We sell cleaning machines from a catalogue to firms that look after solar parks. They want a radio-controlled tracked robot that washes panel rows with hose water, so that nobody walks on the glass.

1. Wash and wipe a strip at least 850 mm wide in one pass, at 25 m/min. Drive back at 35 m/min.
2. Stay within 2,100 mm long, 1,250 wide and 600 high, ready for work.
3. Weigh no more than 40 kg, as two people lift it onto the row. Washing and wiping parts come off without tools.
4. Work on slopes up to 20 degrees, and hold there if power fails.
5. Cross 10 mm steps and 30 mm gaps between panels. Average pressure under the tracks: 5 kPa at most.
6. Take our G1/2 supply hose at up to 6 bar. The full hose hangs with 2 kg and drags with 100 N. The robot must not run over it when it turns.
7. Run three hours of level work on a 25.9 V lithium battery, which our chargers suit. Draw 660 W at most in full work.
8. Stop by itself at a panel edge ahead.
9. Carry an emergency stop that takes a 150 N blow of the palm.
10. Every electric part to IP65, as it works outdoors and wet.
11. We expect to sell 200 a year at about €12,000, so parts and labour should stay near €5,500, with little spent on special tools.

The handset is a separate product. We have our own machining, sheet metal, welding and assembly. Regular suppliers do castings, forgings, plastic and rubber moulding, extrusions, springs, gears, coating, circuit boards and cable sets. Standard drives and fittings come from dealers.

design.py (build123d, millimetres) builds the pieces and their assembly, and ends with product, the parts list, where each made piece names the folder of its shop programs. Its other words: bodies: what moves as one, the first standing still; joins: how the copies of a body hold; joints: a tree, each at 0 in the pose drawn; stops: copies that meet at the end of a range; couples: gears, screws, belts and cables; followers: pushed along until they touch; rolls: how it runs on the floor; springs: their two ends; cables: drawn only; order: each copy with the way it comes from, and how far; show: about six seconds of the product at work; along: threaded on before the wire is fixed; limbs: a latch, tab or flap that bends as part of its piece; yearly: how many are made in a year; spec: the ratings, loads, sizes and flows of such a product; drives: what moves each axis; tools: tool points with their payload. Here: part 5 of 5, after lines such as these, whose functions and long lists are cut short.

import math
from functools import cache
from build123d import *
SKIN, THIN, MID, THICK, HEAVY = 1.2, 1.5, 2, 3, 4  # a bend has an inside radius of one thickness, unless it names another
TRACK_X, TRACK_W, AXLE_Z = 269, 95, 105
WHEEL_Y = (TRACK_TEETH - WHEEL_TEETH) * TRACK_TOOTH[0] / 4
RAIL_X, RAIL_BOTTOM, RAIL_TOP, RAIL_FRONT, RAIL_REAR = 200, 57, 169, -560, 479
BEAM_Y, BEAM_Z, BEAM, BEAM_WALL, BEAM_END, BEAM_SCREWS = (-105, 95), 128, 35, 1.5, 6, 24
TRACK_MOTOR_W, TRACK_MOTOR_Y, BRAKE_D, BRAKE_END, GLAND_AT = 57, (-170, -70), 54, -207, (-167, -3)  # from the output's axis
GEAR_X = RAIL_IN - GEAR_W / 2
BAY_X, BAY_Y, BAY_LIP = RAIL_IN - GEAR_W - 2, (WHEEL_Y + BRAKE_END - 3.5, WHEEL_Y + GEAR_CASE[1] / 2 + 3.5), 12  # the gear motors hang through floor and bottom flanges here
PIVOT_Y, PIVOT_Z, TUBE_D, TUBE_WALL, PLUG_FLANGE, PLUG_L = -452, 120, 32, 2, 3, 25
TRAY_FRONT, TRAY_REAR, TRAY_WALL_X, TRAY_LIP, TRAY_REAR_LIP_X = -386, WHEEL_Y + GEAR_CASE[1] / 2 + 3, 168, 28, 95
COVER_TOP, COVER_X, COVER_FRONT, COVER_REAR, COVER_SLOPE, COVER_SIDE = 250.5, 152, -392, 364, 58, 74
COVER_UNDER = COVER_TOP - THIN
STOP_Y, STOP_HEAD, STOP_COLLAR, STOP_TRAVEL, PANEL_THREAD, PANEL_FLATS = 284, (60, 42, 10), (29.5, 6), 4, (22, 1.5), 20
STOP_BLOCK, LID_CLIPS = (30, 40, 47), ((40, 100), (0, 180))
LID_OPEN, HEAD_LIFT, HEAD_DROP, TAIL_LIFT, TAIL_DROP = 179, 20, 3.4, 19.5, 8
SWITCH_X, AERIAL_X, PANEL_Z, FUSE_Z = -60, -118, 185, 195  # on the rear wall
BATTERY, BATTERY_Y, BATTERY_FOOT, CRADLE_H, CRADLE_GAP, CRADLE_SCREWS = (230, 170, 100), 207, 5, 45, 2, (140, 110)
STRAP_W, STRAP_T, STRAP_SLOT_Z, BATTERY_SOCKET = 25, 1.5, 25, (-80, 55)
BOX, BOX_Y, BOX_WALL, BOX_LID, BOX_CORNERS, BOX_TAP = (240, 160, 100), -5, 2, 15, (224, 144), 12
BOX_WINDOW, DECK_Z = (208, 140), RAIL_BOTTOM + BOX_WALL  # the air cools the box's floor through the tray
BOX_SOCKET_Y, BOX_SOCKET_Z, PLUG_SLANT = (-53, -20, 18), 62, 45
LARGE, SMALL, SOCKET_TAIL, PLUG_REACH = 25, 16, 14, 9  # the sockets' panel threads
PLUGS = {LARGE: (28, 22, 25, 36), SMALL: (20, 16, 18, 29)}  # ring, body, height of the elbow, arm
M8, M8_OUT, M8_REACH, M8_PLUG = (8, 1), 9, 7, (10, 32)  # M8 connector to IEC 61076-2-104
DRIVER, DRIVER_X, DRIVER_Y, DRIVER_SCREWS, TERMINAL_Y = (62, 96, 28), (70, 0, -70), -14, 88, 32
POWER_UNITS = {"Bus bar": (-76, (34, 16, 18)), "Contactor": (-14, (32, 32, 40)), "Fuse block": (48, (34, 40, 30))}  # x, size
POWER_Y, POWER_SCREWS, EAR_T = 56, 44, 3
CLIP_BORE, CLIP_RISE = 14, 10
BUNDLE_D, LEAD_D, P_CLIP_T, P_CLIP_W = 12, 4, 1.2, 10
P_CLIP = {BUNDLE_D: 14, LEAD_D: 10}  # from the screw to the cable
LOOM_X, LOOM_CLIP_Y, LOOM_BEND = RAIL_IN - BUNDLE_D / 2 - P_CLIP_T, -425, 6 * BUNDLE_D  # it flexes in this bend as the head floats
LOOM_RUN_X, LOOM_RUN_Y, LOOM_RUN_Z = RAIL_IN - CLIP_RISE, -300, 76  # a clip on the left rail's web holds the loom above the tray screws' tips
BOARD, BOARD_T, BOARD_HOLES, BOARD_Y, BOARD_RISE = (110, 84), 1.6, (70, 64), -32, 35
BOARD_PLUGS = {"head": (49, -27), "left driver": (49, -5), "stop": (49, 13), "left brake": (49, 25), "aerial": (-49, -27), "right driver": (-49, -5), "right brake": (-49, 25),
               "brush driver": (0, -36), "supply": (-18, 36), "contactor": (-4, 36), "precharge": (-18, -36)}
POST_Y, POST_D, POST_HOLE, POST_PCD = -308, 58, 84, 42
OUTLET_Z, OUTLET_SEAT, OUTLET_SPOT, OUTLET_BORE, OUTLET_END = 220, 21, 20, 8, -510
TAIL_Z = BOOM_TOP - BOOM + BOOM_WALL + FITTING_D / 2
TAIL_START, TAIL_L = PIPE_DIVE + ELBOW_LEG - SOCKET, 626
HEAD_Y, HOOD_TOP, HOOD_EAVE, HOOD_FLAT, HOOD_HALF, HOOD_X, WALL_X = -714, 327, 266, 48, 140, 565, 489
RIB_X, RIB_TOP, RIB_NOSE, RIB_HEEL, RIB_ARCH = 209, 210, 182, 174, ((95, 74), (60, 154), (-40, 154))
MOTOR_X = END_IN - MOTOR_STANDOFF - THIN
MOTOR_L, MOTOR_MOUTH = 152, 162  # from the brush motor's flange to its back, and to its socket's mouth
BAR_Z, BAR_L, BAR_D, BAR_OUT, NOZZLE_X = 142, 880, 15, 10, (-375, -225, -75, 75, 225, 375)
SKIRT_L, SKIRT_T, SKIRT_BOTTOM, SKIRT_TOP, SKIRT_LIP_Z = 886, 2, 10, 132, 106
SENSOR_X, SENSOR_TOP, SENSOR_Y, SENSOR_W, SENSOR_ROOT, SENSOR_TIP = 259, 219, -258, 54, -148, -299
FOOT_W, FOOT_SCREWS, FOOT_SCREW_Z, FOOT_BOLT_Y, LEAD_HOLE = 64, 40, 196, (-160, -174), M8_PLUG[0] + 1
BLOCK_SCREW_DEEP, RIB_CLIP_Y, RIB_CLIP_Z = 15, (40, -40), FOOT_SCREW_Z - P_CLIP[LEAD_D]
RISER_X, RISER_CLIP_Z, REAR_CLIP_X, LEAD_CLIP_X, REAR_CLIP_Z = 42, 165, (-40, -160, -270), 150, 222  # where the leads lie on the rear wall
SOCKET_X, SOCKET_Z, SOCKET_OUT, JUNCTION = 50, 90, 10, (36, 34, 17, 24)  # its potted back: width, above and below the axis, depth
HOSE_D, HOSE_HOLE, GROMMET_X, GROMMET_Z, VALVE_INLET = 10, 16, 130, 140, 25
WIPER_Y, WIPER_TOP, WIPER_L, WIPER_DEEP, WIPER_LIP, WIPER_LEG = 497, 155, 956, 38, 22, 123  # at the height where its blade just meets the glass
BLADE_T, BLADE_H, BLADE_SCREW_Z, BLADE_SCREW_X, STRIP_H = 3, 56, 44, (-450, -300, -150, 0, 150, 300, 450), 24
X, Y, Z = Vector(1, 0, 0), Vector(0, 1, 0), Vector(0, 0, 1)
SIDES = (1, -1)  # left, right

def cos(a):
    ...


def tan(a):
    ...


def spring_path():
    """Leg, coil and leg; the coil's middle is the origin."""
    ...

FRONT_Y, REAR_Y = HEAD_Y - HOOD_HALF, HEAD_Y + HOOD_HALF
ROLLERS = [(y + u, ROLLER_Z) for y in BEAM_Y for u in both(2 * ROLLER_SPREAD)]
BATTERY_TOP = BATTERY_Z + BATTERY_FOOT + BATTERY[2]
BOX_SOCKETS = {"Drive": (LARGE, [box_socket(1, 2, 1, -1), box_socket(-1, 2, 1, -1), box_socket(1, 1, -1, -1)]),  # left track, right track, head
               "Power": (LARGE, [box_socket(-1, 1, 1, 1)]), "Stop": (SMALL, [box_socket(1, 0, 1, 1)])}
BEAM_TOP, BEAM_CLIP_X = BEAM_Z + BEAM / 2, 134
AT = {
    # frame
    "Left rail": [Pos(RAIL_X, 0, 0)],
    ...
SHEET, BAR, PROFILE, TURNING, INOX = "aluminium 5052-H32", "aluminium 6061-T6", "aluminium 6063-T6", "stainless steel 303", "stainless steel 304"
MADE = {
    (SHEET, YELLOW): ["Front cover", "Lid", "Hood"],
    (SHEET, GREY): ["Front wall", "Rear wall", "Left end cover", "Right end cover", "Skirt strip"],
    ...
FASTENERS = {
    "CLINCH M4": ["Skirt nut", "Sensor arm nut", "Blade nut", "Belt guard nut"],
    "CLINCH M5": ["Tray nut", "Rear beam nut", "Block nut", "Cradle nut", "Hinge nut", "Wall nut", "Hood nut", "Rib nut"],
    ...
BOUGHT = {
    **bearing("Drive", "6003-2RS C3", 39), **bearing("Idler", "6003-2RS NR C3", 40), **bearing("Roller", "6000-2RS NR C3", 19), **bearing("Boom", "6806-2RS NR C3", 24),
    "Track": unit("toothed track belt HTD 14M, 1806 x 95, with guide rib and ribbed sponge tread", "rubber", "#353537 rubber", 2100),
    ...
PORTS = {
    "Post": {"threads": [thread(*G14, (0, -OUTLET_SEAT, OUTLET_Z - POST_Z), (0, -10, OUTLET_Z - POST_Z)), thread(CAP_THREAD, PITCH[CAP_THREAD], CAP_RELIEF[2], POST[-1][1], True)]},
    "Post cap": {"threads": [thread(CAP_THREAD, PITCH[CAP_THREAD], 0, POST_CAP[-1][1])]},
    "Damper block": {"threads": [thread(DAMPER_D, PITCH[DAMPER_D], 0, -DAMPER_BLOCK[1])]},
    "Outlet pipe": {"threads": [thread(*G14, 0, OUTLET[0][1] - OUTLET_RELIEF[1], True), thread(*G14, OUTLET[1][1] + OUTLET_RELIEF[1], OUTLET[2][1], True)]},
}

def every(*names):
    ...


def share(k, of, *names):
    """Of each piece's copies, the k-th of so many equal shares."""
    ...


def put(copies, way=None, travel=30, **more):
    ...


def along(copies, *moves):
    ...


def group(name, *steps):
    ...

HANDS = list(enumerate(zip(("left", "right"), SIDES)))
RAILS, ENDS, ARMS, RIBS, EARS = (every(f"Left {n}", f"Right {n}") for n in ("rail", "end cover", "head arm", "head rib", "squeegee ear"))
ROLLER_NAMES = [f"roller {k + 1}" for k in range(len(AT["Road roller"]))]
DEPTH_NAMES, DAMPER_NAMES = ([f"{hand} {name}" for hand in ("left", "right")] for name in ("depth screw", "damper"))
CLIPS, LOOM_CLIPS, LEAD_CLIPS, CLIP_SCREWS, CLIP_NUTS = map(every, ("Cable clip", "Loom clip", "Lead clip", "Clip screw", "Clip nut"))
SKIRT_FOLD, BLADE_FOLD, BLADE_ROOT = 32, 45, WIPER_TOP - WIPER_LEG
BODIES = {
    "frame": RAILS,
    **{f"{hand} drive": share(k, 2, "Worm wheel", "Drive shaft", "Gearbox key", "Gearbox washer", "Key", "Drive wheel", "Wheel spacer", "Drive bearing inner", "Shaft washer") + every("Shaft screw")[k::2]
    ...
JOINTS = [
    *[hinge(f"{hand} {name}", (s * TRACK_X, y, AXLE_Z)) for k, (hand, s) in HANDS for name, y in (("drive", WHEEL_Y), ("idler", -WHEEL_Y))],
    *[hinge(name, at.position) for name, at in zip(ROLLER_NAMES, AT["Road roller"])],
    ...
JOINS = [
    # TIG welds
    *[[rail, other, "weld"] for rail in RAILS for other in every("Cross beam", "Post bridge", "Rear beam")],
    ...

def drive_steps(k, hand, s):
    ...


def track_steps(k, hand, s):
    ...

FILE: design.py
def end_steps(k):
    out, nuts = X * SIDES[k], every("Wall nut")
    return [put(ENDS[k]), put(nuts[2 * k:2 * k + 2], Y, 10), put(nuts[2 * k + 4:2 * k + 6], -Y, 10), put(share(k, 2, "Bearing stud"), out),
            put(share(k, 2, "Flange bearing", "Flange bearing insert"), -out), put(share(k, 2, "Bearing nut"), -out), put(share(k, 2, "Brush shaft"), -out), put(share(k, 2, "Insert screw"), -Y),
            put(share(k, 2, "Edge strip"), out)]


def pulley_steps(k, way):
    return [put(share(k, 2, "Pulley key"), -Y, 10), put(share(k, 2, "Pulley"), way, 60), put(share(k, 2, "Pulley screw"), -Y)]


def plug_steps(k):
    name, pins = f"brush plug {k + 1}", list(zip(every("Drive pin"), AT["Drive pin"]))[2 * k:2 * k + 2]
    return [group(name, put(share(k, 2, "Brush plug")), *[put(pin, -at.z_axis.direction, 15) for pin, at in pins]), put("@" + name, X * -SIDES[k]), put(share(k, 2, "Plug screw"), -Y)]


def socket_steps():
    nuts = {LARGE: iter(every("Socket nut")), SMALL: iter(every("Small socket nut"))}
    return [step for name, (size, places) in BOX_SOCKETS.items() for socket, at in zip(every(f"{name} socket"), places)
            for step in (put(socket, at.z_axis.direction), put(next(nuts[size]), -at.z_axis.direction, 15))]


def rib_steps(k, hand, s):
    out, mine = X * s, lambda *names: share(k, 2, *names)
    inner, outer = ((LOOM_CLIPS[1:3], LEAD_CLIPS[:2]), (LEAD_CLIPS[2:4], LEAD_CLIPS[4:6]))[k]
    return [
        group(f"{hand} rib", put(RIBS[k]), put(mine("Arm nut"), -Y, 10), put(mine("Rib nut"), Y, 10), put(inner, -out), put(CLIP_SCREWS[2 * k + 1:2 * k + 3], -out), put(outer, out), put(CLIP_NUTS[2 * k + 1:2 * k + 3], out)),
        put(f"@{hand} rib", -Y, 40),
        group(f"{hand} arm", put(ARMS[k]), put(mine("Depth nut"), -Z, 10), put(mine("Depth lock nut"), Z), put(mine("Depth screw"), Z, 40)), put(f"@{hand} arm", Y), put(mine("Arm screw"), Y),
    ]


ORDER = [
    # the welded frame
    *[group(f"{hand} rail", put(RAILS[k]), put(share(k, 2, "Pin boss", "Damper block"), X * -s), put(share(k, 2, "Spring peg"), X * s)) for k, (hand, s) in HANDS],
    put("Cross beam"), put("@left rail", X, 180), put(every("Post bridge", "Rear beam"), -X), put("@right rail", -X, 180), put("Roller fork", -Z), *[put(share(k, 2, "Beam end"), X * s) for k, (hand, s) in HANDS],
    along(share(0, 2, "Tray nut"), Z * 6, X * -30), along(share(1, 2, "Tray nut"), Z * 6, X * 30),
    *[put(share(k, 2, "Head damper", "Damper plunger"), Z, 70) for k, hand in HANDS], along("Damper nut", Z * -55, Y * -40),
    group("cross tube", put("Cross tube"), put("Tube plug-1", X), put("Tube plug-2", -X)), along("@cross tube", Z * -33, Y * -140),
    *[step for k, (hand, s) in HANDS for step in (group(f"{hand} pivot", put(share(k, 2, "Pivot sleeve")), put(share(k, 2, "Pivot bush"), X * -s, 10)), put(f"@{hand} pivot", X * s), put(share(k, 2, "Pivot screw"), X * s, 45))],
    along(LOOM_CLIPS[0], Z * 10, X * -30, Z * 150), put(CLIP_SCREWS[0], -Z), along(CLIP_NUTS[0], Z * 15, X * -30, Z * 150),
    along(CLIPS[0], X * -40, Z * -140), put(CLIPS[1:3], Z, 60), put("Post", Z), put("Post screw", -Z, 50), put("Cover standoff", Z), put("Cover standoff screw", -Z),
    # drives and tracks
    *[step for k, (hand, s) in HANDS for step in drive_steps(k, hand, s) + track_steps(k, hand, s)],
    # tray and electrics
    group("tray", put("Tray"), put("Cradle nut", -Z), put("Cover nut", -Z, 10), put("Rear beam nut", -Y, 10)), put("@tray", -Z, 260), put("Tray screw", -Z), put("Rear beam screw", Y),
    # the box is wired and shut on the bench, and the robot's cables plug into it
    group("control box", put("Control box"), put(every("Motor driver", *POWER_UNITS, "Board standoff"), Z, 100), put("Unit screw", -Z), put("Unit nut", Z, 90), put("Control board", Z, 70), put("Board screw", Z, 70),
          *socket_steps(), put("Aerial socket", -X), put("Aerial socket nut", X, 15), put("Box lid", Z), put("Box lid screw", Z)),
    put("@control box", Z, 220), put("Box screw", -Z),
    *[along(plug, at.z_axis.direction * 12, Y * min(0, -25 - at.position.Y), Z * 150) for name in BOX_SOCKETS for plug, at in zip(every(f"{name} plug"), AT[f"{name} plug"])],
    # the aerial's lead goes through the wall and the nut plug first
    put(every("Main switch body", "Main switch knob"), Y), put("Aerial", Y),
    put(["Panel nut-2", "Aerial nut-1"], -Y), along("Aerial plug", X * -12, Z * 150), put("Main switch contacts", -Y, 20),
    put("Contact block screw-2", -X), put("Fuse holder", -Y), put("Fuse holder screw", Y), put("Fuse holder nut", -Y),
    put("Battery cradle", Z, 220), put("Cradle screw", Z), put("Battery", Z, 220), put("Battery strap", in_place="threaded"), put("Battery plug", Z),
    # water outlet, cover and lid
    put("Outlet pipe", -Y, 90), put("Hose coupling", -Y),
    group("lid", put("Lid"), put(share(1, 2, "Hinge nut") + CLIPS[3:], -Z), put("Warning plate", Z), put(every("Stop button body", "Stop button head"), Z), put("Panel nut-1", -Z), put("Stop button contacts", -Z), put("Contact block screw-1", X),
          group("latch", put(every("Latch body", "Latch knob")), put("Latch nut-1", -Y)), put("@latch", Y), put("Latch nut-2", -Y)),
    along("@lid", Y * 10, Z * 120),
    group("cover", put("Front cover"), put(share(0, 2, "Hinge nut"), -Z)), put("@cover", Z, 290), put("Cover screw", Z),
    put(["Fixed leaf-1", "Lid leaf-1"], Z), put(["Fixed leaf-2", "Lid leaf-2"], Z), put("Hinge screw", Z),
    # boom
    group("boom", put("Sleeve"), put("Boom", Y), put(share(0, 2, "Boom bearing outer", "Boom bearing inner"), -Z), put("Distance tube", Z, 130),
          put(share(1, 2, "Boom bearing outer", "Boom bearing inner"), Z)),
    put("@boom", Z, 140), put("Post cap", Z), put(every("Post seal", "Post seal lip"), Z),
    group("feed", put(every("Swivel stem", "Swivel elbow")), put("Boom pipe", Y), put("Boom elbow", -Z)), put("@feed", Z, 80),
    put("Boom plug", Y), put("Tail pipe", Y, 450), put("Boom plug screw", -X), put("Hose inlet", Y),
    # brush head
    group("head",
          put("Hood"), put("Hood nut", -Y, 10),
          group("rear wall", put("Rear wall"), put("Hose grommet", Y, 10), put("Head socket", -Y), put("Head socket nut", Y), put(LOOM_CLIPS[3:] + LEAD_CLIPS[6:], -Y), put(CLIP_SCREWS[5:], Y), put(CLIP_NUTS[5:], -Y),
                *[step for k, (hand, s) in HANDS for step in rib_steps(k, hand, s)]),
          put("@rear wall", Y, 300), put("Hood screw", Y),
          group("drive end", *end_steps(1), *pulley_steps(1, X),
                group("motor", put("Motor plate"), put("Belt guard nut", -X, 10), put(every("Brush motor", "Brush motor shaft"), X, 40), put("Brush motor screw", -X), *pulley_steps(0, -X),
                      put("Motor standoff", -X), put(share(0, 2, "Motor standoff screw"), X), put("Brush belt", -X, 40)),
                # the belt slides on each pulley from its open side, and is tensioned and run before its guard goes on
                put("@motor", X, 80), put(share(1, 2, "Motor standoff screw"), -X), put("Plug spacer", X), put("Belt guard", X, 60), put("Belt guard screw", X), *plug_steps(1)),
          put("@drive end", -X, 220), put(every("Wall screw")[6:], Y), put("Motor plug", X, 20),
          along(every("Brush core", "Roller brush"), X * 80, Z * -160),
          group("idle end", *end_steps(0), *plug_steps(0)), put("@idle end", X, 130), put(every("Wall screw")[4:6], Y),
          group("front wall", put("Front wall"), put("Skirt nut", Y, 10), put("Spray bar", -Y), put("Bar plug-1", X), put("Bar plug-2", -X), put(every("Nozzle", "Water valve"), Y),
                along("Skirt", -Y * 30), put("Skirt strip", -Y), put("Skirt screw", -Y)),
          put("@front wall", -Y, 80), put(share(0, 2, "Wall screw"), -Y),
          # the sensors' leads go out plug first, and the slit grommets close round them
          *[step for k, (hand, s) in HANDS for step in (group(f"{hand} foot", put(share(k, 2, "Sensor foot")), put(share(k, 2, "Sensor arm nut"), -Z, 10)), put(f"@{hand} foot", -Y))], put("Foot screw", -Y), put("Lead grommet", -Y),
          *[step for k, (hand, s) in HANDS for step in (
              group(f"{hand} sensor", put(share(k, 2, "Sensor guard")), put(share(k, 2, "Edge sensor"), -Z), put(share(k, 2, "Sensor screw"), -Z),
                    put(share(k, 2, "Sensor arm"), Z), put(share(k, 2, "Guard screw"), Z)), put(f"@{hand} sensor", -Y, 60))], put("Sensor arm screw", Z),
          put(every("Lead plug")[:2], Y, 15), put("Lead plug-3", -X, 15)),
    put("@head", -Y, 160), put("Head plug", Y, 20),  # the head is held tilted up for this, over the dampers' raised caps
    # squeegee and release pins
    *[put(share(k, 2, name), X * -s) for name in ("Squeegee spring", "Coil washer") for k, (hand, s) in HANDS],
    group("squeegee", put("Squeegee rail"), put(EARS, -Y), put("Blade nut", -Y, 10), put("Blade", Y), put("Blade strip", Y), put("Blade screw", Y)), put("@squeegee", Y, 70),
    *[put(share(n, 4, "Pin barrel", "Release pin"), -at.z_axis.direction, 40) for n, at in enumerate(AT["Pin barrel"])],
]


def stretch(body, corners, r):
    """Points and directions along straight runs, whose corners are rounded to r."""
    corners = [Vector(c) for c in corners]
    ways = [(b - a).normalized() for a, b in zip(corners, corners[1:])]
    points = [(corners[0], ways[0])]
    for at, u, v in zip(corners[1:], ways, ways[1:]):
        half = u.get_angle(v) / 2
        points += [(at - u * r * tan(half), u), (at + (v - u).normalized() * r * (1 / cos(half) - 1), (u + v).normalized()), (at + v * r * tan(half), v)]
    points.append((corners[-1], ways[-1]))
    points = [p for p, before in zip(points, [None] + points) if not before or (p[0] - before[0]).length > 1]
    return [[body, [round(c, 2) for c in p], [round(c, 3) for c in way]] for p, way in points]


def cable(d, colour, frame=(), head=(), lid=(), head_bend=None):
    r = 3.1 * d
    runs = (("frame", frame, r), ("head", head, head_bend or r), ("lid", lid, r))
    return {"d": d, "finish": f"{colour} rubber", "through": [p for body, corners, bend in runs if corners for p in stretch(body, corners, bend)]}


def arch(a, b, top):
    """Up from one terminal and down to another."""
    return [a, (*a[:2], top), (*b[:2], top), b]


def port(name, u=0):
    return (BOARD_PLUGS[name][0] + u, BOX_Y + BOARD_Y + BOARD_PLUGS[name][1], DECK_Z + BOARD_RISE + BOARD_T)


def terminal(k, u):
    return (DRIVER_X[k] + u, STRIP_Y, DECK_Z + DRIVER[2])


def stud(name, u, v=0):
    x, size = POWER_UNITS[name]
    return (x + u, BOX_Y + POWER_Y + v, DECK_Z + size[2])


def tail(side, k, run, up=0, rear=0):
    """From a socket's back, so far into the box."""
    return [(side * (BOX[0] / 2 - SOCKET_TAIL - u), BOX_Y + BOX_SOCKET_Y[k] + rear, LEAD_Z + up) for u in (0, run)]


def outlet(name, k, size, run):
    """From the end of a plug's arm, so far along it."""
    return [tuple((AT[name][k] * Pos(PLUGS[size][3] + u, 0, PLUGS[size][2])).position) for u in (0, run)]


STRIP_Y, LEAD_Z, PLUS, MINUS, PHASES, SIGNALS = BOX_Y + DRIVER_Y + TERMINAL_Y, RAIL_BOTTOM + BOX_SOCKET_Z, -22, -14, 2, 20
FUSE_Y, SWITCH_Y = TRAY_REAR - 15, TRAY_REAR - 36
BATTERY_PLUG = (BATTERY_SOCKET[0], BATTERY_Y + BATTERY_SOCKET[1], BATTERY_TOP + 16)
BUNDLE_RISE, LEAD_RISE = BUNDLE_D / 2 + P_CLIP_T, LEAD_D / 2 + P_CLIP_T
LID_RUN_Z, STOP_LEAD_Z, SLACK_Y = COVER_UNDER - CLIP_RISE, COVER_TOP - 35, 170  # a loop in the stop button's lead lets the lid open fully
REAR_RUN, JUNCTION_TOP, HOSE_Z, INLET_Y = REAR_Y - THIN - BUNDLE_RISE, SOCKET_Z + JUNCTION[1], RIB_CLIP_Z - P_CLIP[BUNDLE_D], FRONT_Y + SKIN + VALVE_INLET


def over_beam(s, u, v):
    """Rearward through the clip on the rear cross beam; u, v: the place in its loop."""
    return [(s * (BEAM_CLIP_X + u), BEAM_Y[1] + w, BEAM_TOP + CLIP_RISE + v) for w in (-12, 20)]


def up_the_wall(u, v, x):
    """From the head's socket up the rear wall, and along it to x; u, v: the place in the clips."""
    return [(RISER_X + u, REAR_RUN + v, JUNCTION_TOP), (RISER_X + u, REAR_RUN + v, REAR_CLIP_Z + u), (x, REAR_RUN + v, REAR_CLIP_Z + u)]


def along_rib(x):
    return [(x, HEAD_Y + y, FOOT_SCREW_Z) for y in (70, -70)]


def lead_end(k):
    return tuple((AT["Lead plug"][k] * Pos(0, 0, M8_PLUG[1] - M8_REACH)).position)


def to_sensor(s):
    return [*along_rib(s * (RIB_X + MID + LEAD_RISE)), (s * SENSOR_X, FRONT_Y + 27, FOOT_SCREW_Z), lead_end(SIDES.index(s))]


# Rails
#   25.9 V, 26 A running and 47 A for seconds: battery, plug, slow 40 A fuse, main switch, power plug, contactor, fuse block; back by the bus bar; 4 mm2 cores
#   25.9 V, to each driver: a 15 A fuse in the block, and a return of its own to the bus bar; 1.5 mm2
#   25.9 V, 1.5 A: from the contactor's input by the block's 3 A fuse to the board, 0.5 mm2; it feeds the sensors and switches brakes and valve, pulsed down to 24 V,
#     and the contactor, which is held steadily, as its signal also enables the drivers
#   3.3 V, 0.2 A, and 5 V for the outputs' gates and the drivers' enable: the board's own converters
#   Precharge, 1.3 A at first: from behind the stop button by the board's 22 ohm resistor and the block's second 3 A fuse to the drivers' capacitors.
#     The board reads the contactor's output by the same wire, and closes it only within 2.5 V of the battery, on about 40 A
# Loads
#   Track motors, 9 A and 16 A peak: the left and right driver; one 7 mm cable each holds the phases, the Hall sensors and the brake's pair, and ends in a drive plug
#   Brakes, 0.4 A each: the board's brake outputs; they close when these fall
#   Brush motor, 7.5 A and 15 A peak: the middle driver, by the third drive plug, the 14-core head loom, the head's plug and the motor plug
#   Water valve, 0.25 A, and both edge sensors: the board's head port, by the same loom and an M8 plug each; a broken lead reads as an edge
#   Stop button, four cores: one opening contact lies in the feed of the contactor's coil, the precharge and the brakes, the other in the enable line of all three drivers.
#     The board reads both; if they differ, or the contactor's output stays up when it should be open, it does not start again. A start always takes a new command
#   Drivers: speed, direction, pulses, supply current and enable on a port of the board each; aerial: coaxial lead to the board's radio
#   The drivers lie on the box's floor with thermal paste; at full load its 0.16 m2 shed 35 W, 22 K over the air
CABLES = [
    # battery, fuse and main switch, then one round two-core cable to the box
    cable(4.4, "red", arch((BATTERY_PLUG[0] + 6, *BATTERY_PLUG[1:]), (10, FUSE_Y, FUSE_Z + 12), 222)),
    cable(4.4, "red", arch((-10, FUSE_Y, FUSE_Z + 12), (SWITCH_X + 10, SWITCH_Y, PANEL_Z + 21), 222)),
    cable(4.4, "black", arch((BATTERY_PLUG[0] - 6, *BATTERY_PLUG[1:]), (SWITCH_X - 10, SWITCH_Y, PANEL_Z + 21), 222)),
    cable(10, "black", [*outlet("Power plug", 0, LARGE, 16), *over_beam(-1, 1.7, 0), (-BEAM_CLIP_X + 2, SWITCH_Y, PANEL_Z), (SWITCH_X - 21, SWITCH_Y, PANEL_Z)]),
    # power in the box
    cable(4.4, "red", [*tail(-1, 1, 14, rear=-3), (*stud("Contactor", -9, -8)[:2], 140), stud("Contactor", -9, -8)]),
    cable(4.4, "black", [*tail(-1, 1, 14, rear=4), (*stud("Bus bar", -13)[:2], 145), stud("Bus bar", -13)]),
    cable(4.4, "red", arch(stud("Contactor", 9, 1), stud("Fuse block", -10, 4), 114)),
    cable(4.4, "red", arch(stud("Contactor", -9, 9), stud("Fuse block", 10, 14), 121)),
    *[cable(3, "red", arch(stud("Fuse block", u, -12), terminal(k, PLUS), top)) for k, u, top in ((0, 6, 99), (1, -3, 105), (2, -12, 109))],
    *[cable(3, "black", arch(stud("Bus bar", u), terminal(k, MINUS), top)) for k, u, top in ((0, 13, 113), (1, 0, 101), (2, -6.5, 97))],
    cable(2, "red", arch(stud("Fuse block", 13, -6), port("supply", -2), 131)),
    cable(2, "black", arch(stud("Bus bar", 6.5), port("supply", 2), 118)),
    cable(2, "red", arch(stud("Fuse block", 13, -16), port("precharge", -2.5), 135)),
    cable(3, "grey", arch(stud("Contactor", 4, -10), port("contactor"), 125)),
    # from the drivers to the sockets and the board
    *[cable(6, "black", [*tail(s, 2, 4)[:1], (*terminal(2 * k, PHASES)[:2], LEAD_Z), terminal(2 * k, PHASES)]) for k, (hand, s) in HANDS],
    cable(6, "black", [*tail(1, 1, 8), (*terminal(1, PHASES)[:2], LEAD_Z), terminal(1, PHASES)]),
    *[cable(3, "grey", [*way[:2], (s * 61, -14, 105), *way[2:]]) for k, (hand, s) in HANDS for way in [arch(terminal(2 * k, SIGNALS), port(f"{hand} driver"), 105)]],
    cable(3, "grey", arch(terminal(1, SIGNALS), port("brush driver"), 110)),
    # from the sockets to the board
    *[cable(3, "grey", [*tail(s, k, 10, up), (*port(name)[:2], top), port(name)])
      for name, s, k, up, top in (("left brake", 1, 2, -7, 112), ("right brake", -1, 2, -7, 112), ("head", 1, 1, 7, 138), ("stop", 1, 0, 0, 117), ("aerial", -1, 0, 0, 119))],
    # track motors, stop button and aerial
    *[cable(7, "black", [*outlet("Drive plug", k, LARGE, 20), *[(s * GEAR_X, y, AXLE_Z + GLAND_AT[1]) for y in (BAY_Y[0], WHEEL_Y + GLAND_AT[0])]]) for k, (hand, s) in HANDS],
    cable(4, "black", [*outlet("Stop plug", 0, SMALL, 22), over_beam(1, 0, 0)[0], *[(BEAM_CLIP_X, SLACK_Y, z) for z in (BEAM_TOP + CLIP_RISE, STOP_LEAD_Z)], (100, 135, 226)],
          lid=[(70, LID_CLIPS[0][1], LID_RUN_Z), (0, LID_CLIPS[0][1], LID_RUN_Z), (0, STOP_Y - 70, LID_RUN_Z), (0, STOP_Y - 45, STOP_LEAD_Z), (0, STOP_Y - STOP_BLOCK[1] / 2, STOP_LEAD_Z)]),
    cable(3, "black", [*[tuple((AT["Aerial plug"][0] * Pos(0, 0, u)).position) for u in (15, 32)], (-162, -45, BEAM_TOP + CLIP_RISE), (5 - BEAM_CLIP_X, 10, BEAM_TOP + CLIP_RISE), *over_beam(-1, -5.2, 0),
                       (AERIAL_X, 250, FUSE_Z), (AERIAL_X, TRAY_REAR - 12, FUSE_Z)]),
    # head loom: along the left rail, then under the pivot, where a bend gives it slack
    cable(BUNDLE_D, "black", [*outlet("Drive plug", 2, LARGE, 33), *[(LOOM_RUN_X, LOOM_RUN_Y + w, LOOM_RUN_Z) for w in (40, -40)], *[(LOOM_X, LOOM_CLIP_Y + w, RAIL_BOTTOM + THICK + BUNDLE_RISE) for w in (15, -15)]],
          [(LOOM_X - 1, PIVOT_Y - 18, 72), *outlet("Head plug", 0, LARGE, 98)[::-1]], head_bend=LOOM_BEND),
    # in the head, in screwed clips on the rear wall and the ribs: motor, valve, sensors
    cable(7, "black", head=[*up_the_wall(0, 2.4, MOTOR_MOUTH + PLUGS[LARGE][2] - MOTOR_X), *outlet("Motor plug", 0, LARGE, 25)[::-1]]),
    cable(LEAD_D, "black", head=[*up_the_wall(-2.1, -3.2, LEAD_RISE - RIB_X), *along_rib(LEAD_RISE - RIB_X), (LEAD_RISE - RIB_X, *lead_end(2)[1:]), lead_end(2)]),
    cable(LEAD_D, "black", head=[*up_the_wall(2.1, -3.2, -RIB_X - MID - LEAD_RISE), *to_sensor(-1)]),
    cable(LEAD_D, "black", head=[*[(x, REAR_Y - THIN - LEAD_RISE, z) for x, z in ((SOCKET_X + 8, JUNCTION_TOP), (SOCKET_X + 8, REAR_CLIP_Z), (RIB_X + MID + LEAD_RISE, REAR_CLIP_Z))], *to_sensor(1)]),
    # the water hose, from the outlet pipe along the left rib to the valve
    cable(HOSE_D, "black", [(0, OUTLET_END + 20, OUTLET_Z), (0, OUTLET_END - 31.5, OUTLET_Z), (GROMMET_X / 2, OUTLET_END - 31.5, (OUTLET_Z + GROMMET_Z) / 2)],
          [(GROMMET_X * 0.7, REAR_Y + 32, GROMMET_Z + 0.3 * (OUTLET_Z - GROMMET_Z)), (GROMMET_X, REAR_Y + 32, GROMMET_Z), (GROMMET_X, REAR_Y - 24, GROMMET_Z), (RIB_X - BUNDLE_RISE, HEAD_Y + 66, HOSE_Z),
           (RIB_X - BUNDLE_RISE, INLET_Y, HOSE_Z), (110, INLET_Y, BAR_Z), (17, INLET_Y, BAR_Z)]),
]

product = {
    "name": "Tracked solar panel cleaning robot",
    "yearly": 200,
    "pieces": {
        **{name: {"folder": name.lower().replace(" ", "_"), "material": material, "finish": finish, **PORTS.get(name, {})} for (material, finish), names in MADE.items() for name in names},
        **{name: {"bought": size, "material": INOX, "finish": "blackened steel"} for size, names in FASTENERS.items() for name in names},
        **BOUGHT,
    },
    "bodies": BODIES,
    "joins": JOINS,
    "joints": JOINTS,
    "stops": [
        {"joint": "head", "at": -HEAD_DROP, "between": ["Depth screw-1", "Damper plunger-1"]},
        {"joint": "head", "at": HEAD_LIFT, "between": [ARMS[0], "Release pin-1"]},
        {"joint": "squeegee", "at": -TAIL_DROP, "between": ["Squeegee rail-1", RAILS[0]]},
        {"joint": "squeegee", "at": TAIL_LIFT, "between": ["Squeegee rail-1", RAILS[0]]},
        {"joint": "lid", "at": 0, "between": ["Lid-1", "Tray-1"]},
    ],
    "followers": [{"joint": name, "between": share(k, 2, "Damper plunger", "Depth screw"), "toward": 1} for k, name in enumerate(DAMPER_NAMES)],
    "limbs": [
        {"name": "skirt", "of": "Skirt-1", "box": [[-SKIRT_L, -5, 0], [SKIRT_L, 5, SKIRT_LIP_Z]], "at": [0, FRONT_Y - SKIRT_T / 2, SKIRT_LIP_Z], "axis": list(X), "range": [0, SKIRT_FOLD]},
        {"name": "blade", "of": "Blade-1", "box": [[-WIPER_L, -5, -1], [WIPER_L, 5, BLADE_ROOT]], "at": [0, WIPER_Y + WIPER_DEEP + BLADE_T / 2, BLADE_ROOT], "axis": list(X), "range": [0, BLADE_FOLD]},
    ],
    "springs": [{"copy": copy, "from": ["frame", list((at * Pos(spring_path() @ 0)).position)], "to": ["squeegee", list((at * Pos(spring_path() @ 1)).position)]}
                for copy, at in zip(every("Squeegee spring"), AT["Squeegee spring"])],
    "couples": [  # the road rollers mesh with the track's teeth and turn three times to a wheel's once
        *[{"follows": f"{hand} idler", "drive": f"{hand} drive", "between": share(k, 2, "Idler wheel", "Drive wheel"), "belt": every("Track")[k]} for k, (hand, s) in HANDS],
        *[{"follows": name, "drive": f"{hand} drive", "between": [roller, every("Drive wheel")[k]], "belt": every("Track")[k]}
          for k, (hand, s) in HANDS for name, roller in list(zip(ROLLER_NAMES, every("Road roller")))[k * len(ROLLERS):(k + 1) * len(ROLLERS)]],
        {"follows": "brush", "drive": "brush motor", "between": ["Pulley-2", "Pulley-1"], "belt": "Brush belt-1"},
    ],
    "drives": [
        *[{"joint": f"{hand} drive", "by": share(k, 2, "Track motor", "Worm wheel"), "rated": 17, "peak": 30, "speed": 408, "brake": True} for k, (hand, s) in HANDS],
        {"joint": "brush motor", "by": ["Brush motor-1", "Brush motor shaft-1"], "rated": 3, "peak": 6, "speed": 3000},
    ],
    # the wheels run on the tracks, and the tracks on the glass
    "rolls": {"along": [0, -1, 0], "wheels": [[f"{hand} drive", every("Drive wheel")[k]] for k, (hand, s) in HANDS]},
    "tools": [{"on": "Hose inlet-1", "at": [0, POST_Y + TAIL_START + TAIL_L + 12, TAIL_Z], "payload_kg": 2}],  # the full supply hose that hangs from the boom
    "cables": CABLES,  # the water hose is the last of them
    "order": ORDER,
    "show": [
        {"move": {"brush motor": -720, "boom": 45}, "seconds": 0.8},
        *[{"move": {"roll": 350 * k, "brush motor": -720 - 1260 * k, "boom": 45 - 15 * k, **ride}, "seconds": 0.8, "steady": True}
          for k, ride in enumerate(({}, {"head": 12}, {"head": 0}, {}, {"squeegee": 15}, {"squeegee": 0}), 1)],
        {"move": {"brush motor": -9000, "boom": 0}, "seconds": 0.6},
    ],
    "spec": {
        "grams": 40000,
        "volts": 25.9, "watts": 660, "run_hours": 3,  # hours at the 210 W of level work
        "ip": 65,  # of every electric part and plug; the body drains
        "mates": [["Hose inlet-1", "G1/2"]],
        "flows": [  # along the boom and down the post to the hose, and from the valve to a nozzle
            {"of": "water", "bar": 6, "in": [0, POST_Y + TAIL_START + TAIL_L + 6, TAIL_Z], "out": [0, OUTLET_END + 5, OUTLET_Z], "bore": 7},
            {"of": "water", "bar": 6, "in": [26, INLET_Y, BAR_Z], "out": [NOZZLE_X[0], FRONT_Y + 5, BAR_Z], "bore": 4},
        ],
        "loads": [
            {"on": "Hose inlet-1", "newtons": 100, "way": [0, 1, 0], "at": [0, POST_Y + TAIL_START + TAIL_L + 6, TAIL_Z]},  # the hose's drag
            {"on": "Stop button body-1", "newtons": 150, "way": [0, 0, -1], "at": [0, STOP_Y, COVER_TOP + STOP_COLLAR[1]]},  # a blow of the palm
        ],
    },
}
